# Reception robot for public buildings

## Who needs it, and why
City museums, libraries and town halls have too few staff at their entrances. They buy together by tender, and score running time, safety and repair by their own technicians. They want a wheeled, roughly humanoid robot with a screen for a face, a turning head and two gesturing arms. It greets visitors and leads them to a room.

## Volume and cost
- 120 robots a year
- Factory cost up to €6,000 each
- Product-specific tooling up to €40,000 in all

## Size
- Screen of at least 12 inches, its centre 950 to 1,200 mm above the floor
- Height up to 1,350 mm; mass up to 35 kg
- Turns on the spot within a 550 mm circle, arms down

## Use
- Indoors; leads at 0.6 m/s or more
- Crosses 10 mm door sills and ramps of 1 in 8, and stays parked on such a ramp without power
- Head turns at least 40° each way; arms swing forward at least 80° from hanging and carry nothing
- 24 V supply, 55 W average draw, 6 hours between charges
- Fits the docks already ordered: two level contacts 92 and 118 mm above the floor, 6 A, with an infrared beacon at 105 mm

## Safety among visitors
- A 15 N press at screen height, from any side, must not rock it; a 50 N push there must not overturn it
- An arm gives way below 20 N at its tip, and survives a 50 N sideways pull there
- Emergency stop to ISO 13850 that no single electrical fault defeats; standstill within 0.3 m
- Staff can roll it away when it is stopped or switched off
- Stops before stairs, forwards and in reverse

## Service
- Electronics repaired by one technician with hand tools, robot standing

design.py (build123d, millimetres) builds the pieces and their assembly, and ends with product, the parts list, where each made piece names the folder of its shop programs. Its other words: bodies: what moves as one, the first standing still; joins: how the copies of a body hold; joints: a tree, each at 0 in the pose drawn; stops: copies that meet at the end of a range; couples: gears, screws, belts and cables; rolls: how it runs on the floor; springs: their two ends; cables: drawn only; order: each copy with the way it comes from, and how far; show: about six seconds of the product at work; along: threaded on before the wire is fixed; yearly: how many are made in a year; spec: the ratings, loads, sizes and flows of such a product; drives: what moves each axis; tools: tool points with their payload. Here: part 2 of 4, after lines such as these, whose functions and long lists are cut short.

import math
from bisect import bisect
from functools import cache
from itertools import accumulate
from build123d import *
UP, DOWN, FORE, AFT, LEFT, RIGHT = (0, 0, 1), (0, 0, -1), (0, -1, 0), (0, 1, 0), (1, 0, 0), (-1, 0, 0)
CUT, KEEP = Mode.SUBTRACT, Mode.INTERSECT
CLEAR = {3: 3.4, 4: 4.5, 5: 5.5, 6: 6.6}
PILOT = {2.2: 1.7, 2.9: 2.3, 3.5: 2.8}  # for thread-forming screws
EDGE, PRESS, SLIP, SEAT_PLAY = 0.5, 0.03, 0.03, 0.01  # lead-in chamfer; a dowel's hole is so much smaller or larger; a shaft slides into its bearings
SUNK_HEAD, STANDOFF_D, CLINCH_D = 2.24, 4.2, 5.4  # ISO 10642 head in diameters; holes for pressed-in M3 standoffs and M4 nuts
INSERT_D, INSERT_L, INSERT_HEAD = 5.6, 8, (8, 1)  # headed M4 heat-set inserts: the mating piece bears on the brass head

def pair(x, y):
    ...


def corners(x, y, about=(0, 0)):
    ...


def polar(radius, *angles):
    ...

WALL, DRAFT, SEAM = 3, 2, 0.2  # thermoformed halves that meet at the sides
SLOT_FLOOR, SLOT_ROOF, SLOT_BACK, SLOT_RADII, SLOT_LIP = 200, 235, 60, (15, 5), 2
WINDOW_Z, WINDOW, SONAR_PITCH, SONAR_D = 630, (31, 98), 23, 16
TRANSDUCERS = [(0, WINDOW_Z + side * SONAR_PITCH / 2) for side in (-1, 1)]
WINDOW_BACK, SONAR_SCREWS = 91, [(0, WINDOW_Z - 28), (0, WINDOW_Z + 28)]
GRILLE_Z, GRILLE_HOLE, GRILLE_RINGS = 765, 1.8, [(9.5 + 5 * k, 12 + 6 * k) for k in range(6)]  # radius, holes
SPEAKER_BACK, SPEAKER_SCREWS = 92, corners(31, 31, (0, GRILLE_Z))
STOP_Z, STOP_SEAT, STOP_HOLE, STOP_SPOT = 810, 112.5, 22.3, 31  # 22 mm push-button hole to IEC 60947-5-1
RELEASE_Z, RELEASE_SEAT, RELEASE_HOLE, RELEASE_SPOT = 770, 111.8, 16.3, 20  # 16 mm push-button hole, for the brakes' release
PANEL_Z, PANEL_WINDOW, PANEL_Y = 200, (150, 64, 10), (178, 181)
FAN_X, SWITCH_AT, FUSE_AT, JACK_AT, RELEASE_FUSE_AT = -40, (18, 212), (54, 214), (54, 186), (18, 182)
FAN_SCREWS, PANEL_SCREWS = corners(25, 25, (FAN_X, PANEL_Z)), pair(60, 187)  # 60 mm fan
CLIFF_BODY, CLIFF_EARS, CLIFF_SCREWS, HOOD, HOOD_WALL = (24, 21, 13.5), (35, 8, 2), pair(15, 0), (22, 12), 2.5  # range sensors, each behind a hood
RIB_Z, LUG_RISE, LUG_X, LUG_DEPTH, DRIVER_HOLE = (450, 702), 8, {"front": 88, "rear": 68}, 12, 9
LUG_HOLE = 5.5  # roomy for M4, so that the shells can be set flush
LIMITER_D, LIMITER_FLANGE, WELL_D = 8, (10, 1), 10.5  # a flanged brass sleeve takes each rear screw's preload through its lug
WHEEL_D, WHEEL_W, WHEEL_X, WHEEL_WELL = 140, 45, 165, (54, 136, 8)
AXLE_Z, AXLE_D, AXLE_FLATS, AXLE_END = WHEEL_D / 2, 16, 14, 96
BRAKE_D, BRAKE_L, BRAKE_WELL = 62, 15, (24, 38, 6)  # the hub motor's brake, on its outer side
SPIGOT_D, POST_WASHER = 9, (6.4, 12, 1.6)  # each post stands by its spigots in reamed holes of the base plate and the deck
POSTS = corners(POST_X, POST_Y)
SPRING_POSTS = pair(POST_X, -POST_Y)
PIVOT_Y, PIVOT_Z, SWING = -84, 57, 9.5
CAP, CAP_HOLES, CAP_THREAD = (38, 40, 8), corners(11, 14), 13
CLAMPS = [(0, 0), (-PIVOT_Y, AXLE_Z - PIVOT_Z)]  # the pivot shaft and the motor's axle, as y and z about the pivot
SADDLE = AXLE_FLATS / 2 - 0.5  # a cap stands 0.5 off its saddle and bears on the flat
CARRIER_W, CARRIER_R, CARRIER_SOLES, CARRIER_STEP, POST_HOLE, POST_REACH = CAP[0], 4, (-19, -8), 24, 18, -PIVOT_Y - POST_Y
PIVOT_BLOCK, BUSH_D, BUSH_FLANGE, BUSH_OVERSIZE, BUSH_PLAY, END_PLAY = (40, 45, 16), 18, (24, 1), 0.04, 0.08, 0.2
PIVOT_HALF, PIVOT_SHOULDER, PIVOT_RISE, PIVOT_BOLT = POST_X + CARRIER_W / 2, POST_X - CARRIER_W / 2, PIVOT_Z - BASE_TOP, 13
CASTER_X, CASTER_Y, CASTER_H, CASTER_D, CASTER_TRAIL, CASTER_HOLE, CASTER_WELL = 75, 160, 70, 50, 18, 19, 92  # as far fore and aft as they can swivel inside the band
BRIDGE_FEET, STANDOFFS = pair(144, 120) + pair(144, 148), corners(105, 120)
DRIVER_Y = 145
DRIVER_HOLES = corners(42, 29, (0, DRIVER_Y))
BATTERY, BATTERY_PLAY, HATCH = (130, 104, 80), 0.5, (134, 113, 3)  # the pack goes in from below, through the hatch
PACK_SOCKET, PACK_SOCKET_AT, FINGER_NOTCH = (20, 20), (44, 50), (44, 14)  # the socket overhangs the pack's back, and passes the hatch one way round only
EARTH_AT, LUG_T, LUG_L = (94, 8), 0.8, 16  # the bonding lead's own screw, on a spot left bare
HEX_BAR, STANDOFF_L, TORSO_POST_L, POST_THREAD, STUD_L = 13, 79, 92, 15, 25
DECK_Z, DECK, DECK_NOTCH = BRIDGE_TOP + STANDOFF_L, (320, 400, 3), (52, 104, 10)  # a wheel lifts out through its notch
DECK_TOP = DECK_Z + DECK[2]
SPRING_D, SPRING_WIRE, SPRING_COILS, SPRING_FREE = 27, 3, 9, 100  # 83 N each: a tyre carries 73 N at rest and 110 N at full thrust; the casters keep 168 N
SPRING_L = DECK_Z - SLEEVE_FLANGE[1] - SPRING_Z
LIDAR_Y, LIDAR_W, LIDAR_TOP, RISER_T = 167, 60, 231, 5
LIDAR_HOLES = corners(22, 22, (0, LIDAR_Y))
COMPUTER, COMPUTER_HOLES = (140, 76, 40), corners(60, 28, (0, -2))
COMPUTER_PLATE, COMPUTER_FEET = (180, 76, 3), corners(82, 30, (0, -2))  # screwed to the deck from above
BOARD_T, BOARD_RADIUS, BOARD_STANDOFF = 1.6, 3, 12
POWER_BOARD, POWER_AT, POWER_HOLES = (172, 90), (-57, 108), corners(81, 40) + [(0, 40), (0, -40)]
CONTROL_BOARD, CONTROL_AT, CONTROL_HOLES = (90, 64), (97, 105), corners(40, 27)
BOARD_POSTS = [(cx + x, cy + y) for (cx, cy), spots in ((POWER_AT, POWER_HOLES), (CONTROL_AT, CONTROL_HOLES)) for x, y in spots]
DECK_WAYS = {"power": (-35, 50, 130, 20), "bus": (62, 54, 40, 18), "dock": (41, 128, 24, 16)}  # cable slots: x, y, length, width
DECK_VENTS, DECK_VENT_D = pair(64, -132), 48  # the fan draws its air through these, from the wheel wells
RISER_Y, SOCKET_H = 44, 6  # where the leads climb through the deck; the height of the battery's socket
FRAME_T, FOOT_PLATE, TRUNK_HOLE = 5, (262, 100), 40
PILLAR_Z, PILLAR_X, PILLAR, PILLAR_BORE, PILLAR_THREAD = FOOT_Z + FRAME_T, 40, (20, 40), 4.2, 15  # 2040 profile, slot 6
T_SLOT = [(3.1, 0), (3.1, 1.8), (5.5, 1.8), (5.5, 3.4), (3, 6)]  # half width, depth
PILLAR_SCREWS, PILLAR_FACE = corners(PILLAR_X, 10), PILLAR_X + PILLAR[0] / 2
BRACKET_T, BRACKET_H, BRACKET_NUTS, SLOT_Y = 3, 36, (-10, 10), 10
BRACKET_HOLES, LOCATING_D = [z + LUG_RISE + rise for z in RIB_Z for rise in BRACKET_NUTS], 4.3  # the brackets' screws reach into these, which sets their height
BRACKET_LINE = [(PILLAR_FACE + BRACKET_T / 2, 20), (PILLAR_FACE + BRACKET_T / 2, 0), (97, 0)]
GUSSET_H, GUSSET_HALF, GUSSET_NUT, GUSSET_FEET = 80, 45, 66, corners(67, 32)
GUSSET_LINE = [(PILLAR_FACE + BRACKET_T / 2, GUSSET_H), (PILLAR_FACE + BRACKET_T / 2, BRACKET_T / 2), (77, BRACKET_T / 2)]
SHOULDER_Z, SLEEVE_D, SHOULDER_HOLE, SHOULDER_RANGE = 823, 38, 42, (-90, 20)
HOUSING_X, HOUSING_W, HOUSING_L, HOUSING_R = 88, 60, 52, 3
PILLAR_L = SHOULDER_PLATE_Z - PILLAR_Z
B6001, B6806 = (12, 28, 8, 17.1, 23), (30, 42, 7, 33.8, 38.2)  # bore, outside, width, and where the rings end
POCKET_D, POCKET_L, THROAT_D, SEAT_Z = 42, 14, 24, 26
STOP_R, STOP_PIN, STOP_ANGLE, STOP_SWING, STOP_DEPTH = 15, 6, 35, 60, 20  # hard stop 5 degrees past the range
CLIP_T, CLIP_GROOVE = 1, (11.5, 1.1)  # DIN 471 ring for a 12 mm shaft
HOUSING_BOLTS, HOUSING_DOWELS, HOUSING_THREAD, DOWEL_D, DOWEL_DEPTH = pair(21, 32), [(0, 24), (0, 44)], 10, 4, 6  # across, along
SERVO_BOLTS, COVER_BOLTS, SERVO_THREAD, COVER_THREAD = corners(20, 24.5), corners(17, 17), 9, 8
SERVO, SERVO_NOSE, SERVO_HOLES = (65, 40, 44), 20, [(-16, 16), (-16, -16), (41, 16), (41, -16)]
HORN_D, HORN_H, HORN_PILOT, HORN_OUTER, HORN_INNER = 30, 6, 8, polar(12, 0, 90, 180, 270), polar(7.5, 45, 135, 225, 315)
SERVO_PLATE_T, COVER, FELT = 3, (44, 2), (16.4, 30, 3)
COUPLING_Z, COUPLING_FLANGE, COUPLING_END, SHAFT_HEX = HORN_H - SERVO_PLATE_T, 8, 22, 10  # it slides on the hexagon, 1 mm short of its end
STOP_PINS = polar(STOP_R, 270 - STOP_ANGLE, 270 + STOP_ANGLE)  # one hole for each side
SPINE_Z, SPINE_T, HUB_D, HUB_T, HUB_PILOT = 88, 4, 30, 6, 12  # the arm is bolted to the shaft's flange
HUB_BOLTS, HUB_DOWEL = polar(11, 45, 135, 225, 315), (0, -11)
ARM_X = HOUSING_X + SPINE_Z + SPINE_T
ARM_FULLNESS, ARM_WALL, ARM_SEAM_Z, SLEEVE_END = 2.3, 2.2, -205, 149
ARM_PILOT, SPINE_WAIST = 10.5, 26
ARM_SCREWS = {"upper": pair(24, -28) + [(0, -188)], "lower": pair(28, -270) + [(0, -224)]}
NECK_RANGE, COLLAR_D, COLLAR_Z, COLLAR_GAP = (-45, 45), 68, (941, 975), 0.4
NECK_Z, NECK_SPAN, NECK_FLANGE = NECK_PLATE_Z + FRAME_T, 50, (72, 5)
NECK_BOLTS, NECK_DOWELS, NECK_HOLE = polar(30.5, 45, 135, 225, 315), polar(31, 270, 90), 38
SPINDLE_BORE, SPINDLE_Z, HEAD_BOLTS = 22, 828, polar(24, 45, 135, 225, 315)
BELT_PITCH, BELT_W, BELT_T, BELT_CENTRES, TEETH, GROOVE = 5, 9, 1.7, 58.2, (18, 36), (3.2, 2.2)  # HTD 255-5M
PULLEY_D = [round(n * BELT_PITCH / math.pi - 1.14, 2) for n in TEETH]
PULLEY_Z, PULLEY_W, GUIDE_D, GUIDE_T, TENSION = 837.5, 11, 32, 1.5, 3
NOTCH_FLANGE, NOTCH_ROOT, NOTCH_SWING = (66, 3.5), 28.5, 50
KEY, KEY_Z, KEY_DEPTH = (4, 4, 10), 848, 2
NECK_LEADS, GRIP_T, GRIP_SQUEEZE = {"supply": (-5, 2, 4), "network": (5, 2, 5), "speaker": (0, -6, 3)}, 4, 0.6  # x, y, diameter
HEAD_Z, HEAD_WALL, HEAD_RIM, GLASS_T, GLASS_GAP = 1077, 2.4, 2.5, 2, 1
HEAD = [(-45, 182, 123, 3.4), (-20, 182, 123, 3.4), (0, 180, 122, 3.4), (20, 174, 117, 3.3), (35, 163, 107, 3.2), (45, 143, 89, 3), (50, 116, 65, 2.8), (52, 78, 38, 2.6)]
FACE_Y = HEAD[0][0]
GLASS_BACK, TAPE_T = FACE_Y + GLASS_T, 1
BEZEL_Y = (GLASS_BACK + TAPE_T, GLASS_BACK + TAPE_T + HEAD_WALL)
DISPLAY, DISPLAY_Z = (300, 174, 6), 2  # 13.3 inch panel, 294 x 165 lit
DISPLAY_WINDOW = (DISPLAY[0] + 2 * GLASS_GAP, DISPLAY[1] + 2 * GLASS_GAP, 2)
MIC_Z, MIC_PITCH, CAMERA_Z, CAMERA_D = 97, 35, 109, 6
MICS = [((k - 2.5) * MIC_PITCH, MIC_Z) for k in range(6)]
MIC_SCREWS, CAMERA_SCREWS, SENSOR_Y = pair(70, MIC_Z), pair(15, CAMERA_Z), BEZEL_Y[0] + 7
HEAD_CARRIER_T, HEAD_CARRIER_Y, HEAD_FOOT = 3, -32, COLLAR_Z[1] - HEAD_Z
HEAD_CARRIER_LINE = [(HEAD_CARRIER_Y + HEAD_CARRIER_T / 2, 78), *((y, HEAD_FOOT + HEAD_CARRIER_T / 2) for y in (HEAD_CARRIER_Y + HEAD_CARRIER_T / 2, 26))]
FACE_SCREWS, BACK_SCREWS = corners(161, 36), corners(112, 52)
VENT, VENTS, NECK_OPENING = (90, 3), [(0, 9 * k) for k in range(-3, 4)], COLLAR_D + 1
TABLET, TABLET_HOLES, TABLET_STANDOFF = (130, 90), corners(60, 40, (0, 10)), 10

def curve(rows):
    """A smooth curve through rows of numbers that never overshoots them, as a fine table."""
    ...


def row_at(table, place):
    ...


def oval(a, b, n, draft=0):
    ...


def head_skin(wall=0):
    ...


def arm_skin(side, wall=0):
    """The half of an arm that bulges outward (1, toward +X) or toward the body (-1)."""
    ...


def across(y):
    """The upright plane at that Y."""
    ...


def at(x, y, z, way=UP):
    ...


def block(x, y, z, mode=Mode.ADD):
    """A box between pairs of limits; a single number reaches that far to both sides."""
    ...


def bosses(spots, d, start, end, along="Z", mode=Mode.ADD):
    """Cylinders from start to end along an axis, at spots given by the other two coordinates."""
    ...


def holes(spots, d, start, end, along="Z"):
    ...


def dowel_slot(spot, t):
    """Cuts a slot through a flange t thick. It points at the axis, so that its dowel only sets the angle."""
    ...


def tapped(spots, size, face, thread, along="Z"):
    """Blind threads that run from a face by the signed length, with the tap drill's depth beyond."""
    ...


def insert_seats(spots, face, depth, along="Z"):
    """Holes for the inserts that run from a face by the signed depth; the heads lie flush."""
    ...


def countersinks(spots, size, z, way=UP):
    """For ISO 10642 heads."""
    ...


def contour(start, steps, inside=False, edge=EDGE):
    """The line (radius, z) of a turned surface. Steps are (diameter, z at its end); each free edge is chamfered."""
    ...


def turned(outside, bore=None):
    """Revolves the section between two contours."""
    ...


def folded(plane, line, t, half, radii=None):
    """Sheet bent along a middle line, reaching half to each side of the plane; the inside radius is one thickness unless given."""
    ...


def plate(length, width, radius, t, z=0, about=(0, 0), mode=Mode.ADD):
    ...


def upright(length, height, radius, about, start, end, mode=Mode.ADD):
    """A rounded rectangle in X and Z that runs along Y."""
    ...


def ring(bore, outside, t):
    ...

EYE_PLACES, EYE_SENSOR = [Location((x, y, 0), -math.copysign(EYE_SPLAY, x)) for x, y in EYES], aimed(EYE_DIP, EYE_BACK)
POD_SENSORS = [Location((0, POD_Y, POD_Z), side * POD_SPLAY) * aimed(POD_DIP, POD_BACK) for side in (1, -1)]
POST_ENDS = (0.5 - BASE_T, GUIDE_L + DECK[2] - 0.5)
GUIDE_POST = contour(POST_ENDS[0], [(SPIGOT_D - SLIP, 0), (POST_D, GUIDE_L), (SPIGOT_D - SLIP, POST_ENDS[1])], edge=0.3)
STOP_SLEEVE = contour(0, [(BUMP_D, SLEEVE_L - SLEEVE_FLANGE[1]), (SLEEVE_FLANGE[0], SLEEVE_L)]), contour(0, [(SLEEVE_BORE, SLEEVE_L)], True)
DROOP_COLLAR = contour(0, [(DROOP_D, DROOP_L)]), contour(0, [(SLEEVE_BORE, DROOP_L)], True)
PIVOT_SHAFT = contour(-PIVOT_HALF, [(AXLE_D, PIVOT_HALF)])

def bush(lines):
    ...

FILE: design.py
def make_guide_post():
    with BuildPart() as post:
        turned(GUIDE_POST)
        tapped([(0, 0)], 6, POST_ENDS[0], POST_THREAD)
        tapped([(0, 0)], 6, POST_ENDS[1], -POST_THREAD)
    return post.part


def make_stop_sleeve():
    return bush(STOP_SLEEVE)


def make_droop_collar():
    """Lies loose round its post, and stops the carrier when the wheel drops into a dip."""
    return bush(DROOP_COLLAR)


def make_wheel_spring():
    return ring(SPRING_D - 2 * SPRING_WIRE, SPRING_D, SPRING_L)


def hex_post(length):
    with BuildPart() as post:
        with BuildSketch():
            RegularPolygon(HEX_BAR / 2, 6, major_radius=False)
        extrude(amount=length)
        tapped([(0, 0)], 6, 0, POST_THREAD)
        tapped([(0, 0)], 6, length, -POST_THREAD)
    return post.part


def make_deck_standoff():
    return hex_post(STANDOFF_L)


def make_torso_post():
    return hex_post(TORSO_POST_L)


def make_wheel_carrier():
    """A cranked arm about its pivot, with a saddle at each end; the front post passes through it under the spring."""
    (low, high), (reach, rise), end = CARRIER_SOLES, CLAMPS[1], CAP[1] / 2
    with BuildPart() as carrier:
        plate(CARRIER_W, reach + 2 * end, CARRIER_R, rise + SADDLE - low, low, (0, reach / 2))
        block(CARRIER_W, (-end, reach - end), (SADDLE, rise + SADDLE), CUT)
        block(CARRIER_W, (CARRIER_STEP, reach + end), (low, high), CUT)
        holes([(0, POST_REACH)], POST_HOLE, low, SADDLE)
        for y, z in CLAMPS:
            with Locations((0, y, z)):
                block(CARRIER_W, AXLE_D / 2 + 0.05, (-AXLE_FLATS / 2, AXLE_D), CUT)
                tapped(CAP_HOLES, 5, SADDLE, -CAP_THREAD)
    return carrier.part


def make_pivot_shaft():
    """The flats at its ends lie in one plane, so that both carriers swing as one."""
    with BuildPart() as shaft:
        turned(PIVOT_SHAFT)
        for end in (-1, 1):
            for side in (-1, 1):
                block(AXLE_D, (side * AXLE_FLATS / 2, side * AXLE_D), (end * PIVOT_SHOULDER, end * PIVOT_HALF), CUT)
    return shaft.part


def make_pivot_block():
    """Along its bore, with Y up. Its screws are tightened with the shaft in place."""
    length, height, t = PIVOT_BLOCK
    with BuildPart() as bearing:
        block(length / 2, (-PIVOT_RISE, height - PIVOT_RISE), (0, t))
        holes([(0, 0)], BUSH_D, 0, t)
        chamfer(bearing.edges().filter_by(GeomType.CIRCLE).sort_by(Axis.Z)[-1], EDGE)
        tapped(pair(PIVOT_BOLT, t / 2), 5, -PIVOT_RISE, CAP_THREAD, "Y")
    return bearing.part


def make_axle_cap():
    with BuildPart() as cap:
        plate(*CAP[:2], 4, CAP[2])
        holes(CAP_HOLES, CLEAR[5], 0, CAP[2])
    return cap.part


def make_deck():
    with BuildPart() as deck:
        with BuildSketch() as outline:
            RectangleRounded(*DECK[:2], 90)
            with Locations(*pair(WHEEL_X, 0)):
                RectangleRounded(*DECK_NOTCH, mode=CUT)
            fillet(outline.vertices().filter_by(lambda v: abs(v.X) > DECK[0] / 2 - 1 and abs(v.Y) < DECK_NOTCH[1] / 2 + 1), 4)
            for x, y, length, width in DECK_WAYS.values():
                with Locations((x, y)):
                    SlotOverall(length, width, mode=CUT)
            with Locations(*DECK_VENTS):
                Circle(DECK_VENT_D / 2, mode=CUT)
        extrude(amount=DECK[2])
        holes(POSTS, SPIGOT_D, 0, DECK[2])
        holes(STANDOFFS, CLEAR[6], 0, DECK[2])
        holes([(x, -y) for x, y in LIDAR_HOLES], CLEAR[3], 0, DECK[2])
        holes(COMPUTER_FEET, CLINCH_D, 0, DECK[2])
        holes(BOARD_POSTS, STANDOFF_D, 0, DECK[2])
        holes(PANEL_SCREWS, 4, 0, DECK[2])
    return deck.part


def make_computer_plate():
    """Screwed under the computer on the bench, and to the deck's clinch nuts from above."""
    with BuildPart() as mount:
        plate(*COMPUTER_PLATE[:2], 4, COMPUTER_PLATE[2], about=(0, -2))
        countersinks(COMPUTER_HOLES, 3, 0, DOWN)
        holes(COMPUTER_FEET, CLEAR[4], 0, COMPUTER_PLATE[2])
    return mount.part


def board(size, spots):
    with BuildPart() as bare:
        plate(*size, BOARD_RADIUS, BOARD_T)
        holes(spots, 3.2, 0, BOARD_T)
    return bare.part


def make_power_board():
    return board(POWER_BOARD, POWER_HOLES)


def make_control_board():
    return board(CONTROL_BOARD, CONTROL_HOLES)


# ---- Torso frame

def make_foot_plate():
    with BuildPart() as foot:
        plate(*FOOT_PLATE, 10, FRAME_T)
        holes([(0, 0)], TRUNK_HOLE, 0, FRAME_T)
        holes(POSTS, CLEAR[6], 0, FRAME_T)
        holes(PILLAR_SCREWS, CLEAR[5], 0, FRAME_T)
        holes(GUSSET_FEET, 5, 0, FRAME_T)
    return foot.part


def make_pillar():
    slot = T_SLOT + [(-w, depth) for w, depth in T_SLOT[::-1]]
    mouths = [Location((side * PILLAR[0] / 2, y), 90 * side) for side in (-1, 1) for y in (-SLOT_Y, SLOT_Y)] + [Location((0, -20), 0), Location((0, 20), 180)]
    ports = [(0, SLOT_Y), (0, -SLOT_Y)]
    with BuildPart() as pillar:
        with BuildSketch():
            RectangleRounded(*PILLAR, 1.5)
            with Locations(*mouths):
                Polygon(*slot, align=None, mode=CUT)
            Polygon((8.2, -2.7), (8.2, 2.7), (5.6, 2.7), (2.4, 6), (-2.4, 6), (-5.6, 2.7), (-8.2, 2.7), (-8.2, -2.7), (-5.6, -2.7), (-2.4, -6), (2.4, -6), (5.6, -2.7), align=None, mode=CUT)
            with Locations(*ports):
                Circle(PILLAR_BORE / 2, mode=CUT)
        extrude(amount=PILLAR_L)
        holes(ports, 5, 0, PILLAR_THREAD)
        holes(ports, 5, PILLAR_L - PILLAR_THREAD, PILLAR_L)
        holes([(SLOT_Y, z - PILLAR_Z) for z in BRACKET_HOLES], LOCATING_D, -PILLAR[0], PILLAR[0], "X")
    return pillar.part


def make_gusset():
    with BuildPart() as gusset:
        folded(Plane.XZ, GUSSET_LINE, BRACKET_T, GUSSET_HALF)
        with BuildSketch(Plane.YZ):
            Polygon((-GUSSET_HALF, 0), (GUSSET_HALF, 0), (GUSSET_HALF, 14), (20, GUSSET_H), (-20, GUSSET_H), (-GUSSET_HALF, 14), align=None)
        extrude(amount=100, mode=KEEP)
        holes(pair(SLOT_Y, GUSSET_NUT), CLEAR[4], PILLAR_FACE, PILLAR_FACE + BRACKET_T, "X")
        holes([p for p in GUSSET_FEET if p[0] > 0], CLEAR[5], 0, BRACKET_T)
    return gusset.part


def make_shell_bracket():
    with BuildPart() as bracket:
        folded(Plane.XY, BRACKET_LINE, BRACKET_T, BRACKET_H / 2)
        holes([(SLOT_Y, z) for z in BRACKET_NUTS], CLEAR[4], PILLAR_FACE, PILLAR_FACE + BRACKET_T, "X")
        holes([(LUG_X["front"], 0)], LUG_HOLE, -BRACKET_T, BRACKET_T, "Y")
        holes([(LUG_X["rear"], 0)], CLINCH_D, -BRACKET_T, BRACKET_T, "Y")
    return bracket.part


def under_housings(spots):
    """Where spots on the housings' faces lie in the plates."""
    return [(side * (HOUSING_X + along), side * y) for side in (1, -1) for y, along in spots]


def make_shoulder_plate():
    """Each shoulder unit slides in from the side, its dowels in a slot with a flared mouth."""
    end, root, guide = HOUSING_X + HOUSING_L, HOUSING_X + HOUSING_DOWELS[0][1], DOWEL_D + 0.3
    with BuildPart() as shelf:
        with BuildSketch() as outline:
            RectangleRounded(2 * end, HOUSING_W, 6)
            with Locations(*pair(end, 0)):
                SlotCenterToCenter(2 * (end - root), guide, mode=CUT)
            fillet(outline.vertices().filter_by(lambda v: abs(v.X) > end - 1 and abs(v.Y) < guide), 2)
        extrude(amount=FRAME_T)
        holes([(0, 0)], SPINDLE_BORE, 0, FRAME_T)
        holes(PILLAR_SCREWS + under_housings(HOUSING_BOLTS), CLEAR[5], 0, FRAME_T)
    return shelf.part


# ---- Shoulders, along their own axis Z with Y up

def stop_pocket():
    """The arc in which the coupling's pin swings, open toward the throat."""
    reach, swing = STOP_R + STOP_PIN / 2 + 1, STOP_SWING + math.degrees(math.asin(STOP_PIN / 2 / STOP_R))
    with BuildSketch() as pocket:
        Circle(reach + 0.5)
        Polygon((0, 0), *polar(60, 270 - swing, 270, 270 + swing), align=None, mode=KEEP)
        fillet(pocket.vertices().sort_by_distance((0, 0, 0))[1:], 2.5)
    return pocket.sketch


def make_shoulder_housing():
    side = HOUSING_W / 2
    with BuildPart() as housing:
        plate(HOUSING_W, HOUSING_W, HOUSING_R, HOUSING_L)
        holes([(0, 0)], THROAT_D, 0, HOUSING_L)
        holes([(0, 0)], POCKET_D, 0, POCKET_L)
        holes([(0, 0)], B6001[1], SEAT_Z, HOUSING_L)
        chamfer(housing.edges().filter_by(GeomType.CIRCLE).filter_by(lambda e: e.radius == B6001[1] / 2).sort_by(Axis.Z)[-1], EDGE)
        extrude(stop_pocket(), STOP_DEPTH, mode=CUT)
        tapped(SERVO_BOLTS, 4, 0, SERVO_THREAD)
        tapped(COVER_BOLTS, 3, HOUSING_L, -COVER_THREAD)
        for way in (-1, 1):
            tapped(HOUSING_BOLTS, 5, way * side, -way * HOUSING_THREAD, "Y")
        holes(HOUSING_DOWELS, DOWEL_D - PRESS, -side, DOWEL_DEPTH - side, "Y")
        with Locations(*facing(HOUSING_DOWELS, DOWEL_DEPTH - side)):
            Cone(DOWEL_D / 2 - 0.1, 0, 0.3 * DOWEL_D, align=(Align.CENTER, Align.CENTER, Align.MIN), mode=CUT)  # the drill's point
    return housing.part


def make_servo_plate():
    """It floats on its four screws until the coupling has found the shaft, and is tightened only then."""
    with BuildPart() as mount:
        plate(82, HOUSING_W - 1, 4, SERVO_PLATE_T, about=(11, 0))
        holes([(0, 0)], HORN_D + 3, 0, SERVO_PLATE_T)
        holes(SERVO_BOLTS, CLEAR[4], 0, SERVO_PLATE_T)
        countersinks(SERVO_HOLES, 3, SERVO_PLATE_T)
    return mount.part


def make_bearing_cover():
    with BuildPart() as cover:
        plate(COVER[0], COVER[0], 5, COVER[1])
        holes([(0, 0)], B6001[4] + 1, 0, COVER[1])
        holes(COVER_BOLTS, CLEAR[3], 0, COVER[1])
    return cover.part


def make_felt_ring():
    return ring(*FELT)


def spacer(bore, outside, length):
    return contour(0, [(outside, length)], edge=0.3), contour(0, [(bore, length)], True, 0.3)


SHOULDER_GAP, NECK_GAP = HOUSING_L - SEAT_Z - 2 * B6001[2], NECK_SPAN - 2 * B6806[2]
SPACERS = {"shoulder inner": spacer(12.1, 16.5, SHOULDER_GAP), "shoulder outer": spacer(24, 27.9, SHOULDER_GAP),
           "neck inner": spacer(30.1, 33.6, NECK_GAP), "neck outer": spacer(38.4, 41.9, NECK_GAP)}


def make_shoulder_inner_spacer():
    return bush(SPACERS["shoulder inner"])


def make_shoulder_outer_spacer():
    return bush(SPACERS["shoulder outer"])


SHAFT_Z, CENTRE_HOLE, HEX_END = (7, SPINE_Z + SPINE_T - 0.5), 3, COUPLING_END + 1
SHAFT = contour(SHAFT_Z[0], [(B6001[0] - SEAT_PLAY, HOUSING_L), (17, SPINE_Z - HUB_T), (HUB_D, SPINE_Z), (HUB_PILOT - SLIP, SHAFT_Z[1])])
COUPLING = contour(COUPLING_Z, [(POCKET_D - 1, COUPLING_Z + COUPLING_FLANGE), (18, COUPLING_END)]), contour(COUPLING_Z, [(HORN_PILOT + 2, COUPLING_END)], True)


def make_shoulder_shaft():
    """Its shoulder and a retaining ring hold it in the bearings, so that no push or pull on the arm reaches the servo."""
    with BuildPart() as shaft:
        turned(SHAFT, [(CENTRE_HOLE / 2, SHAFT_Z[0]), (0, SHAFT_Z[0] + CENTRE_HOLE / 2), (0, SHAFT_Z[1])])
        with BuildSketch(Plane.XY.offset(SHAFT_Z[0])):
            Circle(8)
            RegularPolygon((SHAFT_HEX - SLIP) / 2, 6, major_radius=False, rotation=30, mode=CUT)
        extrude(amount=HEX_END - SHAFT_Z[0], mode=CUT)
        with BuildSketch(Plane.XY.offset(SEAT_Z)):
            Circle(8)
            Circle(CLIP_GROOVE[0] / 2, mode=CUT)
        extrude(amount=-CLIP_GROOVE[1], mode=CUT)
        holes(HUB_BOLTS, 4, SPINE_Z - HUB_T, SPINE_Z)
        holes([HUB_DOWEL], DOWEL_D - PRESS, SPINE_Z - HUB_T, SPINE_Z)
    return shaft.part


def make_coupling():
    with BuildPart() as coupling:
        turned(*COUPLING)
        with BuildSketch():
            RegularPolygon(SHAFT_HEX / 2, 6, major_radius=False, rotation=30)
        extrude(amount=COUPLING_END, mode=CUT)
        holes(HORN_OUTER, CLEAR[3], 0, COUPLING_Z + COUPLING_FLANGE)
        holes(STOP_PINS, STOP_PIN - PRESS, 0, COUPLING_Z + COUPLING_FLANGE)
    return coupling.part


# ---- Arms, about the pivot, with +X outward. Both arms take the same pieces

def make_arm_spine():
    (wide, high), (wider, low) = ARM_SCREWS["upper"][0], ARM_SCREWS["lower"][0]
    with BuildPart() as spine:
        with BuildSketch() as outline:
            side = [(wider + 7, low - 7), (wider + 7, low + 7), (SPINE_WAIST / 2, low + 36), (SPINE_WAIST / 2, ARM_SEAM_Z), (wide + 6, high - 7), (wide + 6, 0), (16, 18)]
            Polygon(*side, *((-x, y) for x, y in side[::-1]), align=None)
            fillet(outline.vertices(), 6)
        extrude(amount=SPINE_T)
        holes([(0, 0)], HUB_PILOT, 0, SPINE_T)
        holes(HUB_BOLTS, CLEAR[4], 0, SPINE_T)
        dowel_slot(HUB_DOWEL, SPINE_T)
        holes(ARM_SCREWS["upper"] + ARM_SCREWS["lower"], CLEAR[3], 0, SPINE_T)
    return spine.part


def arm_shell(side, part):
    """A quarter of an arm's skin. Screws from the inner side draw both halves onto the spine."""
    screws, floor = ARM_SCREWS[part], -SPINE_T - 3
    with BuildPart() as room:
        add(arm_skin(side, ARM_WALL))
        holes(screws, 8 if side > 0 else 10, 0 if side > 0 else -SPINE_T, 50 * side, "X")
    with BuildPart() as shell:
        add(arm_skin(side))
        block((0.1 * side, 50 * side), 60, (ARM_SEAM_Z + SEAM, 60) if part == "upper" else (-360, ARM_SEAM_Z - SEAM), KEEP)
        if side < 0 and part == "upper":
            bosses([(0, 0)], SLEEVE_D, SLEEVE_END - ARM_X, -8, "X")
        add(room.part, mode=CUT)
        if side > 0:
            for y, z in screws:
                bosses([(y, z)], 8, 0, 1, "X")
            holes(screws, PILOT[2.9], 0, ARM_PILOT, "X")
        else:
            holes(screws, CLEAR[3], 0, -50, "X")
            holes(screws, 6.4, floor, -50, "X")
            if part == "upper":
                holes([(0, 0)], SLEEVE_D - 6, -50, 0, "X")
    return shell.part


def make_upper_arm_inner():
    return arm_shell(-1, "upper")


def make_upper_arm_outer():
    return arm_shell(1, "upper")


def make_forearm_inner():
    return arm_shell(-1, "lower")


def make_forearm_outer():
    return arm_shell(1, "lower")


# ---- Neck

def make_neck_plate():
    end, side = HOUSING_X + HOUSING_L, HOUSING_W / 2
    with BuildPart() as shelf:
        with BuildSketch() as outline:
            half = [(45, -42), (HOUSING_X, -side), (end, -side), (end, side), (HOUSING_X, side), (54, BELT_CENTRES + 27)]
            Polygon(*half, *((-x, y) for x, y in half[::-1]), align=None)
            fillet(outline.vertices(), 6)
            Circle(NECK_HOLE / 2, mode=CUT)
            with Locations((0, BELT_CENTRES)):
                SlotCenterToCenter(TENSION, HORN_D + 1, rotation=90, mode=CUT)
                with Locations(*SERVO_HOLES):
                    SlotCenterToCenter(TENSION, 3.6, rotation=90, mode=CUT)
        extrude(amount=FRAME_T)
        holes(under_housings(HOUSING_BOLTS), CLEAR[5], 0, FRAME_T)
        holes(NECK_BOLTS, 4, 0, FRAME_T)
        holes(NECK_DOWELS, DOWEL_D - PRESS, 0, FRAME_T)
    return shelf.part


NECK_HOUSING = contour(0, [NECK_FLANGE, (50, NECK_SPAN + 3)]), contour(0, [(B6806[1], NECK_SPAN), (B6806[4] + 0.3, NECK_SPAN + 3)], True)
SPINDLE_THREAD, SPINDLE_FLANGE = PULLEY_Z + 0.5, (COLLAR_Z[1] - 8, COLLAR_Z[1] - 3, COLLAR_Z[1])
SPINDLE = (contour(SPINDLE_Z, [(B6806[0] - SEAT_PLAY, SPINDLE_THREAD), (27.8, SPINDLE_THREAD + 3), (B6806[0] - SEAT_PLAY, NECK_Z + NECK_SPAN), (34, SPINDLE_FLANGE[0]),
                               (61.6, SPINDLE_FLANGE[1]), (57, SPINDLE_FLANGE[2]), (29.9, SPINDLE_FLANGE[2] + HEAD_CARRIER_T)]),
           contour(SPINDLE_Z, [(SPINDLE_BORE, SPINDLE_FLANGE[2] + HEAD_CARRIER_T)], True, 1))
SMALL_PULLEY_L, LARGE_PULLEY_L = NECK_Z - HORN_H - PULLEY_Z, NECK_Z - PULLEY_Z
SMALL_PULLEY = contour(0, [(PULLEY_D[0], PULLEY_W), (GUIDE_D, PULLEY_W + 2), (22, SMALL_PULLEY_L)], edge=0.3), contour(0, [(HORN_PILOT + 2, SMALL_PULLEY_L)], True)

LARGE_PULLEY = (contour(0, [(PULLEY_D[1], PULLEY_W), (NOTCH_FLANGE[0], PULLEY_W + NOTCH_FLANGE[1]), (34, LARGE_PULLEY_L)], edge=0.3),
                contour(0, [(B6806[0] + 0.04, LARGE_PULLEY_L)], True))


def make_neck_housing():
    with BuildPart() as housing:
        turned(*NECK_HOUSING)
        holes(NECK_BOLTS, CLEAR[4], 0, NECK_FLANGE[1])
        holes(NECK_DOWELS[1:], DOWEL_D + SLIP, 0, NECK_FLANGE[1])
        dowel_slot(NECK_DOWELS[0], NECK_FLANGE[1])
    return housing.part


def make_neck_inner_spacer():
    return bush(SPACERS["neck inner"])


def make_neck_outer_spacer():
    return bush(SPACERS["neck outer"])


def make_neck_spindle():
    with BuildPart() as spindle:
        turned(*SPINDLE)
        holes(HEAD_BOLTS, 4, SPINDLE_FLANGE[0], SPINDLE_FLANGE[2])
        with BuildSketch(Plane.YZ.offset(B6806[0] / 2 - KEY_DEPTH)):
            with Locations((0, KEY_Z)):
                SlotOverall(KEY[2], KEY[0], rotation=90)
        extrude(amount=KEY[1], mode=CUT)
    return spindle.part


def belt_grooves(d, count):
    """HTD 5M grooves, cut with a round floor and straight flanks"""
    with BuildSketch() as grooves:
        with PolarLocations(d / 2 - GROOVE[1] + GROOVE[0], count):
            SlotOverall(2 * GROOVE[0], GROOVE[0])
    extrude(grooves.sketch, PULLEY_W, mode=CUT)


def stop_notch():
    """The gap in the large pulley's flange in which the stop pin stands."""
    swing = NOTCH_SWING + math.degrees(math.asin(DOWEL_D / 2 / math.hypot(*NECK_DOWELS[0])))
    with BuildSketch() as notch:
        Polygon((0, 0), *polar(80, 270 - swing, 270, 270 + swing), align=None)
        Circle(NOTCH_ROOT, mode=CUT)
        fillet(notch.vertices().sort_by_distance((0, 0, 0))[:2], 2)
    return notch.sketch


def make_small_pulley():
    with BuildPart() as pulley:
        turned(*SMALL_PULLEY)
        belt_grooves(PULLEY_D[0], TEETH[0])
        holes(HORN_INNER, 3.2, 0, SMALL_PULLEY_L)
    return pulley.part


def make_large_pulley():
    with BuildPart() as pulley:
        turned(*LARGE_PULLEY)
        belt_grooves(PULLEY_D[1], TEETH[1])
        extrude(stop_notch(), LARGE_PULLEY_L, mode=CUT)
        block((0, B6806[0] / 2 + KEY[1] - KEY_DEPTH + 0.2), KEY[0] / 2 + 0.02, (0, LARGE_PULLEY_L), CUT)
    return pulley.part


def make_belt_guide():
    with BuildPart() as guide:
        bosses([(0, 0)], GUIDE_D, 0, GUIDE_T)
        holes(HORN_INNER, 3.2, 0, GUIDE_T)
    return guide.part


def make_neck_collar():
    """Bonded onto the spindle's step, just clear of the head."""
    top = COLLAR_Z[1] - COLLAR_GAP
    with BuildPart() as collar:
        turned(contour(COLLAR_Z[0], [(COLLAR_D, top)]), contour(COLLAR_Z[0], [(62.2, SPINDLE_FLANGE[1]), (57.4, top)], True))
    return collar.part


def make_cable_grip():
    """Rubber that its bore squeezes onto the neck's leads. A knife slit from each hole to the rim lets them in"""
    with BuildPart() as grip:
        bosses([(0, 0)], SPINDLE_BORE + GRIP_SQUEEZE, 0, GRIP_T)
        for x, y, d in NECK_LEADS.values():
            holes([(x, y)], d, 0, GRIP_T)
    return grip.part


# ---- Head

def face_oval(y, less):
    _, a, b, n = row_at(curve(HEAD), y)
    return Face(across(y) * oval(a - less, b - less, n))


def neck_hole():
    holes([(0, 0)], NECK_OPENING, -HEAD[0][2] - 1, HEAD_FOOT + 1)


def make_head_front():
    lip = HEAD_WALL + 0.5
    with BuildPart() as front:
        add(head_skin())
        block(200, (FACE_Y - 1, -SEAM), 130, KEEP)
        add(head_skin(HEAD_WALL), mode=CUT)
        extrude(face_oval(BEZEL_Y[0], 1), HEAD_WALL, dir=AFT)  # the glass's seat
        extrude(face_oval(FACE_Y, HEAD_RIM), GLASS_T + TAPE_T, dir=AFT, mode=CUT)
        extrude(face_oval(-3.5, 1) - face_oval(-3.5, lip + 2.2), 2.5, dir=AFT)
        extrude(Pos(0, -4, 0) * (face_oval(3, lip) - face_oval(3, lip + 1.4)), 4, dir=AFT)  # a lip that locates the back
        neck_hole()
        block(COLLAR_D / 2 + 6, (-SEAM, 5), (-130, -100), CUT)
        upright(*DISPLAY_WINDOW, (0, DISPLAY_Z), *BEZEL_Y, CUT)
        bosses(FACE_SCREWS, 12, BEZEL_Y[1], HEAD_CARRIER_Y, "Y")
        insert_seats(FACE_SCREWS, HEAD_CARRIER_Y, -INSERT_L - 1, "Y")
        bosses(MIC_SCREWS + CAMERA_SCREWS, 5.5, BEZEL_Y[1], SENSOR_Y, "Y")
        holes(MIC_SCREWS + CAMERA_SCREWS, PILOT[2.2], SENSOR_Y - 5.6, SENSOR_Y, "Y")
        holes(MICS, 2.5, *BEZEL_Y, "Y")
        holes([(0, CAMERA_Z)], CAMERA_D + 0.6, *BEZEL_Y, "Y")
    return front.part


def make_glass_tape():
    """Double-sided acrylic foam tape on a primed seat: the nylon grows and shrinks under the glass."""
    with BuildPart() as tape:
        extrude(across(FACE_Y).to_local_coords(face_oval(FACE_Y, HEAD_RIM + GLASS_GAP)), TAPE_T, dir=UP)
        with BuildSketch():
            with Locations((0, DISPLAY_Z)):
                RectangleRounded(*DISPLAY_WINDOW)
        extrude(amount=TAPE_T, mode=CUT)
        holes(MICS, 3, 0, TAPE_T)
        holes([(0, CAMERA_Z)], CAMERA_D + 1, 0, TAPE_T)
    return tape.part


def make_head_back():
    with BuildPart() as back:
        add(head_skin())
        block(200, (SEAM, 60), 130, KEEP)
        add(head_skin(HEAD_WALL), mode=CUT)
        holes(BACK_SCREWS, DRIVER_HOLE, 30, 60, "Y")
        neck_hole()
        with BuildSketch(across(60)):
            with Locations(*VENTS):
                SlotOverall(*VENT)
        extrude(amount=20, mode=CUT)
    return back.part


def make_head_mount():
    """Two screw wells on a web, bonded into the head's back."""
    seat, (x, z) = HEAD_CARRIER_Y + HEAD_CARRIER_T, BACK_SCREWS[0]
    wells = [(x, z), (x, -z)]
    with BuildPart() as mount:
        bosses(wells, 13, seat, 60, "Y")
        bosses(wells, 20, 39, 60, "Y")
        block((x - HEAD_WALL / 2, x + HEAD_WALL / 2), (30, 60), z)
        add(head_skin(HEAD_WALL), mode=KEEP)
        holes(wells, CLEAR[4], seat, 60, "Y")
        holes(wells, DRIVER_HOLE, seat + 4, 60, "Y")
    return mount.part


def make_head_carrier():
    top, foot = HEAD_CARRIER_LINE[0][1], 34
    face = (HEAD_CARRIER_Y, HEAD_CARRIER_Y + HEAD_CARRIER_T)
    with BuildPart() as carrier:
        folded(Plane.YZ, HEAD_CARRIER_LINE, HEAD_CARRIER_T, 169)
        with BuildSketch(across(40)) as outline:
            half = [(foot, HEAD_FOOT), (foot, HEAD_FOOT + 14), (122, -64), (169, -44), (169, 44), (110, top)]
            Polygon(*half, *((-x, z) for x, z in half[::-1]), align=None)
            fillet(outline.vertices().filter_by(lambda v: v.Y > HEAD_FOOT + 1), 8)
            with Locations(*pair(116, 0)):
                RectangleRounded(66, 66, 12, mode=CUT)
        extrude(amount=80, mode=KEEP)
        holes([(0, 0)], 30.1, HEAD_FOOT, HEAD_FOOT + HEAD_CARRIER_T)
        holes(HEAD_BOLTS, CLEAR[4], HEAD_FOOT, HEAD_FOOT + HEAD_CARRIER_T)
        upright(50, 14, 6, (0, -56), *face, CUT)
        holes(FACE_SCREWS, CLEAR[4], *face, "Y")
        holes(BACK_SCREWS, CLINCH_D, *face, "Y")
        holes(TABLET_HOLES, STANDOFF_D, *face, "Y")
    return carrier.part


# ---- Standard parts

KEY_AF = {3: 2.5, 4: 3, 5: 4, 6: 5}


def hexagon(across_flats, start, end, mode=Mode.ADD):
    with BuildSketch(Plane.XY.offset(start)) as outline:
        RegularPolygon(across_flats / 2, 6, major_radius=False)
    extrude(outline.sketch, end - start, mode=mode)


@cache
def make_screw(name):
    """A screw by its standard's name, such as ISO4762 M4x12."""
    kind, size = name.split()
    d, length = (float(v) for v in size.lstrip("M").split("x"))
    r, tip = d / 2, [(d * 0.38, -length), (d / 2, d * 0.12 - length)]
    with BuildPart() as screw:
        if kind == "ISO4762":
            head = {3: 2.75, 4: 3.5, 5: 4.25, 6: 5}[d]
            turned(tip + [(r, 0), (head, 0), (head, 0.9 * d), (0.9 * head, d)])
            hexagon(KEY_AF[d], 0.45 * d, d, CUT)
        elif kind == "ISO7380":
            head = {3: 2.85, 4: 3.8, 5: 4.75, 6: 5.25}[d]
            turned(tip + [(r, 0), (head, 0), (head, 0.08 * d), (0.8 * head, 0.36 * d), (0.45 * head, 0.55 * d)])
            hexagon(0.62 * d, 0.22 * d, d, CUT)
        elif kind == "ISO10642":
            turned(tip + [(r, -0.62 * d), (1.12 * d, 0)])
            hexagon(0.62 * d, -0.44 * d, 0, CUT)
        else:
            turned([(0.1 * d, -length), (r, 0.8 * d - length), (r, 0), (0.95 * d, 0), (0.95 * d, 0.48 * d), (0.62 * d, 0.83 * d)])
            block(0.45 * d, 0.1 * d, (0.4 * d, d), CUT)
            block(0.1 * d, 0.45 * d, (0.4 * d, d), CUT)
    return screw.part


def make_stud():
    with BuildPart() as stud:
        turned(contour(-STUD_L, [(6, 0)]))
    return stud.part


def make_nut(d, across_flats, height):
    with BuildPart() as nut:
        hexagon(across_flats, 0, height)
        holes([(0, 0)], d, 0, height)
    return nut.part


def make_retaining_ring():
    with BuildPart() as clip:
        with BuildSketch():
            with Locations((0, 0.4)):
                Circle(7.1)
            with Locations(*pair(2.4, -7)):
                Circle(1.9)
            with Locations(*pair(2.4, -7.3)):
                Circle(0.85, mode=CUT)
            Circle(CLIP_GROOVE[0] / 2, mode=CUT)
            Rectangle(1.4, 10, align=(Align.CENTER, Align.MAX), mode=CUT)
        extrude(amount=CLIP_T)
    return clip.part


def flanged(bore, outside, length, flange):
    """A sleeve that stands on z = 0, with a flange beyond its length."""
    top = length + flange[1]
    return bush(([(outside / 2, 0), (outside / 2, length), (flange[0] / 2, length), (flange[0] / 2, top)], [(bore / 2, 0), (bore / 2, top)]))


def make_insert():
    """z = 0 is the face of its head."""
    head, under = INSERT_HEAD[0] / 2, -INSERT_HEAD[1]
    return bush(([(INSERT_D / 2, -INSERT_L), (INSERT_D / 2, under), (head, under), (head, 0)], [(2, -INSERT_L), (2, 0)]))


def make_compression_limiter():
    return flanged(LUG_HOLE, LIMITER_D, LUG_DEPTH, LIMITER_FLANGE)


def make_guide_bush():
    return flanged(AXLE_D + BUSH_PLAY, BUSH_D + BUSH_OVERSIZE, PIVOT_BLOCK[2], BUSH_FLANGE)


def make_clinch_nut():
    with BuildPart() as nut:
        turned([(2.7, -0.9), (2.7, 0), (3.95, 0), (3.95, 2)], [(2, -0.9), (2, 2)])
    return nut.part


def make_dowel(d, length):
    with BuildPart() as pin:
        turned(contour(0, [(d, length)], edge=0.3))
    return pin.part


def make_inner_ring(size):
    bore, _, width, shoulder, _ = size
    return bush((contour(0, [(shoulder, width)], edge=0.1), contour(0, [(bore, width)], True, 0.3)))


def make_outer_ring(size):
    """With the balls and both seals."""
    _, outside, width, shoulder, lip = size
    seals = [(lip / 2, 0), (lip / 2, 0.3), (shoulder / 2 + 0.3, 0.3)]
    return bush((contour(0, [(outside, width)], edge=0.3), seals + [(r, width - z) for r, z in seals[::-1]]))


def make_locknut():
    with BuildPart() as nut:
        turned([(19, 0), (22.5, 2), (22.5, 7)], [(B6806[0] / 2, 0), (B6806[0] / 2, 7)])
        with PolarLocations(22.5, 4):
            Box(4, 5, 14, mode=CUT)
    return nut.part


def make_key():
    with BuildPart() as key:
        with BuildSketch(Plane.YZ):
            SlotOverall(KEY[2], KEY[0], rotation=90)
        extrude(amount=KEY[1])
    return key.part


def make_ring_terminal(size):
    with BuildPart() as terminal:
        bosses([(0, 0)], 2 * size, 0, LUG_T)
        block(2, (0, LUG_L - 4), (0, LUG_T))
        bosses([(0, 2.2)], 4, LUG_L - 8, LUG_L, "Y")
        holes([(0, 0)], size + 0.3, 0, LUG_T)
    return terminal.part


def make_grommet():
    """Lines the foot plate's trunk hole; z = 0 is the plate's underside."""
    neck, lip = TRUNK_HOLE / 2, TRUNK_HOLE / 2 + 1.5
    return bush(([(lip - 1, -2), (lip, 0), (neck, 0), (neck, FRAME_T), (lip, FRAME_T), (lip - 1, FRAME_T + 2)], [(neck - 3, -2), (neck - 3, FRAME_T + 2)]))


def make_edge_guard(way):
    """A rubber channel round a cable slot in the deck."""
    x, y, length, width = DECK_WAYS[way]
    with BuildPart() as guard:
        for lip, start, end in ((1, DECK_Z - 1, DECK_Z), (0, DECK_Z, DECK_TOP), (1, DECK_TOP, DECK_TOP + 1)):
            with BuildSketch(Plane((x, y, start))):
                SlotOverall(length + 2 * lip, width + 2 * lip)
                SlotOverall(length - 3, width - 3, mode=CUT)
            extrude(amount=end - start)
    return guard.part


def make_slot_nut():
    """For slot 6; z = 0 is the profile's face. Its sprung ball keeps it where it is put."""
    with BuildPart() as nut:
        with BuildSketch(Plane.XZ):
            half = [(2.9, -0.3), (2.9, -T_SLOT[1][1]), (5, -T_SLOT[1][1]), (5, -3.4), (3.6, -4.9)]
            Polygon(*half, *((-x, z) for x, z in half[::-1]), align=None)
        extrude(amount=8, both=True)
        with Locations((0, 5.5, 1.5 - T_SLOT[-1][1])):
            Sphere(1.5)
        holes([(0, 0)], 4, -5, 0)
    return nut.part


# ---- Bought units, drawn by their outsides and mountings

def make_hub_stator():
    end, shoulder = AXLE_END - WHEEL_X, PIVOT_HALF - WHEEL_X
    with BuildPart() as stator:
        turned(contour(end, [(AXLE_D, shoulder), (20, -13), (102, 13), (20, 20), (BRAKE_D - 10, 19 + BRAKE_L)]))
        for side in (-1, 1):
            block(AXLE_D, (side * AXLE_FLATS / 2, side * AXLE_D), (end, shoulder), CUT)
        holes([(0, 0)], 7.5, end, end + 6)
    return stator.part


def make_hub_rotor():
    half = WHEEL_W / 2 - 0.5
    with BuildPart() as rotor:
        motor = [(10.1, -half), (10.1, -13.5), (52, -13.5), (52, 13.5), (10.1, 13.5), (10.1, 19.5)]
        brake = [(BRAKE_D / 2 - 4, 19.5), (BRAKE_D / 2 - 4, 19.5 + BRAKE_L), (0, 19.5 + BRAKE_L), (0, half + BRAKE_L)]
        turned(contour(-half, [(116, half), (BRAKE_D, half + BRAKE_L)], edge=1), motor + brake)
    return rotor.part


def make_tyre():
    with BuildPart() as tyre:
        Cylinder(WHEEL_D / 2, WHEEL_W)
        fillet(tyre.edges().filter_by(GeomType.CIRCLE), 8)
        holes([(0, 0)], 116, -WHEEL_W, WHEEL_W)
    return tyre.part


def make_caster_plate():
    with BuildPart() as top:
        plate(50, 50, 5, 2.5, CASTER_H - 2.5)
        turned([(7, CASTER_H - 15), (7, CASTER_H - 12.2), (4, CASTER_H - 12.2), (4, CASTER_H - 7), (18, CASTER_H - 7), (18, CASTER_H - 2)])
        holes(corners(CASTER_HOLE, CASTER_HOLE), CLEAR[4], 0, CASTER_H)
    return top.part


def make_caster_fork():
    axle, crown = (CASTER_TRAIL, CASTER_D / 2), CASTER_H - 12
    with BuildPart() as fork:
        with BuildSketch(Plane.YZ) as cheek:
            Polygon((-12, crown + 1), (CASTER_TRAIL - 6, axle[1] - 7), (CASTER_TRAIL + 8, axle[1] - 7), (12, crown + 1), align=None)
            fillet(cheek.vertices().group_by(Axis.Y)[0], 5)
        extrude(amount=13, both=True)
        block(11, 40, (0, crown + 1), CUT)
        bosses([(0, 0)], 36, crown, crown + 4.9)
        holes([(0, 0)], 8.2, crown, CASTER_H)
        bosses([axle], 6, -15, 15, "X")
    return fork.part


def make_caster_wheel():
    with BuildPart() as wheel:
        Cylinder(CASTER_D / 2, 21.6)
        fillet(wheel.edges().filter_by(GeomType.CIRCLE), 4)
        holes([(0, 0)], 6.15, -11, 11)
    return wheel.part


def make_battery():
    with BuildPart() as pack:
        Box(*BATTERY, align=(Align.CENTER, Align.CENTER, Align.MIN))
        fillet(pack.edges(), 3)
        plate(*PACK_SOCKET, 2, 14 + SOCKET_H, BATTERY[2] - 14, PACK_SOCKET_AT)  # XT60 socket, for load and charge
    return pack.part


def make_wheel_driver():
    with BuildPart() as driver:
        plate(96, 70, 4, 3)
        plate(96, 46, 2, 30)
        with Locations((0, 0, 30)):
            with GridLocations(8, 1, 11, 1):
                Box(4, 46, 10, mode=CUT)
        block(35, (23, 31), (4, 18))  # plug-in terminals
        holes([(x, y - DRIVER_Y) for x, y in DRIVER_HOLES], CLEAR[4], 0, 3)
    return driver.part


def make_cliff_sensor():
    """It looks along +Z from its face."""
    width, height, depth = CLIFF_BODY
    with BuildPart() as sensor:
        plate(width, height, 2, 2 - depth)
        plate(*CLIFF_EARS[:2], 3, -CLIFF_EARS[2])
        bosses(pair(5.5, 0), 9, 0, 2)  # sender and receiver
        block(5, 2.5, (-depth, 0))  # keyed socket
        holes(CLIFF_SCREWS, 2.4, -CLIFF_EARS[2], 0)
    return sensor.part


def make_dock_receiver():
    with BuildPart() as receiver:
        turned(contour(-20, [(6.5, -11), (8, 0), (10, 2)], edge=0.3))
    return receiver.part


def make_lidar():
    foot = DECK_TOP + RISER_T
    with BuildPart() as lidar:
        plate(LIDAR_W, LIDAR_W, 5, SLOT_FLOOR + 2 - foot)
        fillet(lidar.edges().group_by(Axis.Z)[-1], 2)
        turned([(27, SLOT_FLOOR - foot), (27, SLOT_FLOOR + 7 - foot), (25, SLOT_FLOOR + 8 - foot), (22, LIDAR_TOP - 2 - foot), (20, LIDAR_TOP - foot)])
        bosses([(0, 19)], 12, -LIDAR_W / 2 - 8, 0, "Y")  # M12 socket
        holes([(x, y - LIDAR_Y) for x, y in LIDAR_HOLES], 3, 0, 10)
    return lidar.part


def make_computer():
    length, width, height = COMPUTER
    with BuildPart() as computer:
        plate(length, width, 4, height, about=(0, -2))
        with Locations((0, -2, height)):
            with GridLocations(8, 1, 16, 1):
                Box(4.5, width, 16, mode=CUT)
        block(length / 2 + 3, 20, (10, 26))  # supply at one end, network and USB at the other
        block(22, (-width / 2 - 5, 0), (10, 26))  # sensor port
        holes(COMPUTER_HOLES, 3, 0, 7)
    return computer.part


def make_servo():
    length, width, height = SERVO
    with BuildPart() as case:
        plate(length, width, 3, -height, about=(length / 2 - SERVO_NOSE, 0))
        holes([(0, 0)], 10.1, -8, 0)
        holes([(0, 0)], 14.2, -8, -4.9)  # the output shaft is held in its own bearings
        holes(SERVO_HOLES, 3, -7, 0)
        block((length - SERVO_NOSE, length - SERVO_NOSE + 4), 11, (-height + 5, -height + 13))  # two keyed bus sockets
    return case.part


def make_servo_horn():
    with BuildPart() as horn:
        turned(contour(-7.9, [(14, -5), (10, 0.1), (HORN_D, HORN_H), (HORN_PILOT + 1.95, HORN_H + 2)], edge=0.3))
        holes(HORN_OUTER + HORN_INNER, 3, 0, HORN_H)
    return horn.part


def make_belt():
    """Drawn smooth, on the pulleys' tips"""
    def loop(extra):
        large, small = (d / 2 + extra for d in PULLEY_D[::-1])
        angle = math.degrees(math.asin((large - small) / BELT_CENTRES))
        (a, b), (c, d) = polar(large, angle, 180 - angle), [(x, y + BELT_CENTRES) for x, y in polar(small, angle, 180 - angle)]
        return Face(Wire([Edge.make_line(a, c), Edge.make_three_point_arc(c, (0, BELT_CENTRES + small), d), Edge.make_line(d, b), Edge.make_three_point_arc(b, (0, -large), a)]))

    with BuildPart() as belt:
        extrude(loop(BELT_T) - loop(0.01), BELT_W, dir=UP)
    return belt.part


def make_stop_switch():
    with BuildPart() as switch:
        turned(contour(-32, [(20, -14), (22, 0), (30, 6)]))
        holes([(0, 0)], 14.2, -6, 6)
    return switch.part


def make_stop_button():
    with BuildPart() as button:
        turned([(7, -2), (7, 10), (20, 10), (20, 15), (17, 19), (9, 22)])
    return button.part


def make_release_switch():
    with BuildPart() as switch:
        turned(contour(-24, [(14, -12), (16, 0), (19, 2)]))
        holes([(0, 0)], 12.2, -4, 2)
    return switch.part


def make_release_button():
    with BuildPart() as button:
        turned(contour(-2, [(12, 3)]))
    return button.part


def make_main_switch():
    with BuildPart() as switch:
        turned(contour(-18, [(20, 0), (23, 2), (16, 5)]))
        for x in (-4, 4):
            block((x - 0.4, x + 0.4), 3.15, (-26, -18))  # 6.3 mm tabs
    return switch.part


def make_fuse_holder(depth):
    with BuildPart() as holder:
        turned(contour(-depth, [(10, -12), (12, 0), (16, 3), (13, 9)]))
    return holder.part


def make_charge_socket():
    with BuildPart() as socket:
        turned([(3.25, -13), (3.25, -8), (4, -8), (4, 0), (5, 0), (5, 2)])
        holes([(0, 0)], 5.6, -7, 2)
        bosses([(0, 0)], 2, -8, 0)
    return socket.part


def make_fan():
    with BuildPart() as fan:
        plate(60, 60, 5, 15)
        holes([(0, 0)], 57, 0, 15)
        bosses([(0, 0)], 25, 0, 14)
        with PolarLocations(20, 4, 45):
            Box(19, 2.5, 2, align=(Align.CENTER, Align.CENTER, Align.MIN))
        with Locations((0, 0, 8)):
            with PolarLocations(19, 7):
                Box(16, 12, 1, rotation=(40, 0, 0))
        holes(corners(25, 25), 4.3, 0, 15)
    return fan.part


def make_speaker():
    with BuildPart() as speaker:
        plate(76, 76, 7, -3)
        turned([(22, -34), (22, -20), (35, -3)])
        with BuildSketch(Plane.XZ):
            Polygon((0, 0), (0, -8), (10, -12), (33, 0), align=None)
        revolve(axis=Axis.Z, mode=CUT)
        block(7, (22, 31), (-16, -12))  # terminals
        holes([(x, z - GRILLE_Z) for x, z in SPEAKER_SCREWS], CLEAR[3], -3, 0)
    return speaker.part


def make_sonar_board():
    with BuildPart() as sensor:
        upright(22, 64, 2, (0, WINDOW_Z), WINDOW_BACK - BOARD_T, WINDOW_BACK)
        block(6, (WINDOW_BACK - 8, WINDOW_BACK - 1), (WINDOW_Z - 3, WINDOW_Z + 3))  # keyed socket
        bosses(TRANSDUCERS, SONAR_D - 3, WINDOW_BACK, WINDOW_BACK + 10, "Y")  # the meshes
        holes(SONAR_SCREWS, 2.4, 80, 100, "Y")
    return sensor.part


def make_transducer():
    with BuildPart() as can:
        turned(contour(0, [(SONAR_D, 11)]))
        holes([(0, 0)], SONAR_D - 3, 0, 11)
    return can.part


def make_face_glass():
    with BuildPart() as glass:
        extrude(face_oval(FACE_Y, HEAD_RIM + GLASS_GAP), GLASS_T, dir=AFT)
        holes(MICS, 2, FACE_Y, GLASS_BACK, "Y")
        holes([(0, CAMERA_Z)], CAMERA_D + 1, FACE_Y, GLASS_BACK, "Y")
    return glass.part


def make_display():
    with BuildPart() as display:
        upright(*DISPLAY[:2], 2, (0, DISPLAY_Z), GLASS_BACK, GLASS_BACK + DISPLAY[2])
    return display.part


def make_microphone_array():
    with BuildPart() as array:
        upright(6 * MIC_PITCH - 10, 11, 2, (0, MIC_Z), SENSOR_Y, SENSOR_Y + BOARD_T)
        bosses(MICS, 6, BEZEL_Y[1], SENSOR_Y, "Y")
        block((30, 42), (SENSOR_Y + 1, SENSOR_Y + 6), (MIC_Z - 3, MIC_Z + 3))  # keyed socket
        holes(MIC_SCREWS, 2.4, SENSOR_Y, SENSOR_Y + BOARD_T, "Y")
    return array.part


def make_camera():
    with BuildPart() as camera:
        upright(38, 10, 2, (0, CAMERA_Z), SENSOR_Y, SENSOR_Y + BOARD_T)
        bosses([(0, CAMERA_Z)], CAMERA_D, FACE_Y + 0.5, SENSOR_Y, "Y")
        block(5, (SENSOR_Y + 1, SENSOR_Y + 6), (CAMERA_Z - 3, CAMERA_Z + 3))  # keyed socket
        holes(CAMERA_SCREWS, 2.4, SENSOR_Y, SENSOR_Y + BOARD_T, "Y")
    return camera.part


TABLET_Y = HEAD_CARRIER_Y + TABLET_STANDOFF


def make_interaction_board():
    top = TABLET_Y + BOARD_T
    with BuildPart() as tablet:
        upright(*TABLET, 3, (0, 10), TABLET_Y, top)
        block(20, (top, top + 12), (-5, 35))  # heat sink
        with Locations((0, top + 12, 15)):
            with GridLocations(5, 1, 7, 1):
                Box(2.6, 18, 40, mode=CUT)
        block(46, (top, top + 13), (-35, -21))  # supply, speaker, display and network sockets
        block(46, (top, top + 6), (48, 55))  # camera and microphone sockets
        holes(TABLET_HOLES, 3.2, TABLET_Y, top, "Y")
    return tablet.part


# ---- Places

FRONT, REAR = Rot(0, 0, 180), Location()
SIDES = (REAR, FRONT)  # turns that carry a piece to the robot's left (+X) and to its right
HEAD_AT = Pos(0, 0, HEAD_Z)
WHEELS = [side * Pos(WHEEL_X, 0, AXLE_Z) * Plane.YZ.location for side in SIDES]
CARRIERS = [Pos(x, PIVOT_Y, PIVOT_Z) for x, _ in SPRING_POSTS]
SADDLES = [carrier * Pos(0, y, z + AXLE_FLATS / 2) for y, z in CLAMPS for carrier in CARRIERS]
PIVOTS = [Pos(0, PIVOT_Y, PIVOT_Z) * side * Plane.YZ.location for side in SIDES]
SHOULDERS = [side * Pos(HOUSING_X, 0, SHOULDER_Z) * Plane.YZ.location for side in SIDES]
SHOULDER_SERVOS = [place * Pos(0, 0, -SERVO_PLATE_T) * Rot(0, 0, turn) for place, turn in zip(SHOULDERS, (180, 0))]
ARMS = [side * Pos(ARM_X, 0, SHOULDER_Z) for side in SIDES]
NECK_SERVO = Pos(0, BELT_CENTRES, NECK_Z) * Rot(180, 0, 0)
BRACKETS = [Pos(0, 0, z + LUG_RISE) * Rot(0, turn, 0) for z in RIB_Z for turn in (0, 180)]
ON_PILLAR = Plane.YZ.offset(PILLAR_FACE).location
GUSSET_NUTS = [side * Pos(0, y, PILLAR_Z + GUSSET_NUT) * ON_PILLAR for side in SIDES for y in (-SLOT_Y, SLOT_Y)]
BRACKET_SLOTS = sorted((place * Pos(0, SLOT_Y, z) * ON_PILLAR for place in BRACKETS for z in BRACKET_NUTS), key=lambda p: round(p.position.Z))
SERVICE = [at(x, PANEL_Y[1], z, AFT) for x, z in (SWITCH_AT, FUSE_AT, JACK_AT, RELEASE_FUSE_AT)]
FUSE_DEPTH, RELEASE_FUSE_DEPTH = 36, 25
BEHIND_PANEL = Pos(0, 0, PANEL_Y[0] - PANEL_Y[1]) * Rot(180, 0, 0)
STOP_AT, RELEASE_AT = at(0, STOP_SEAT, STOP_Z, AFT), at(0, RELEASE_SEAT, RELEASE_Z, AFT)
CLIFF_HOODS = [FRONT * Pos(0, 0, SLOT_ROOF) * eye for eye in EYE_PLACES[::-1]]
CLIFF_SENSORS = [hood * EYE_SENSOR for hood in CLIFF_HOODS] + POD_SENSORS
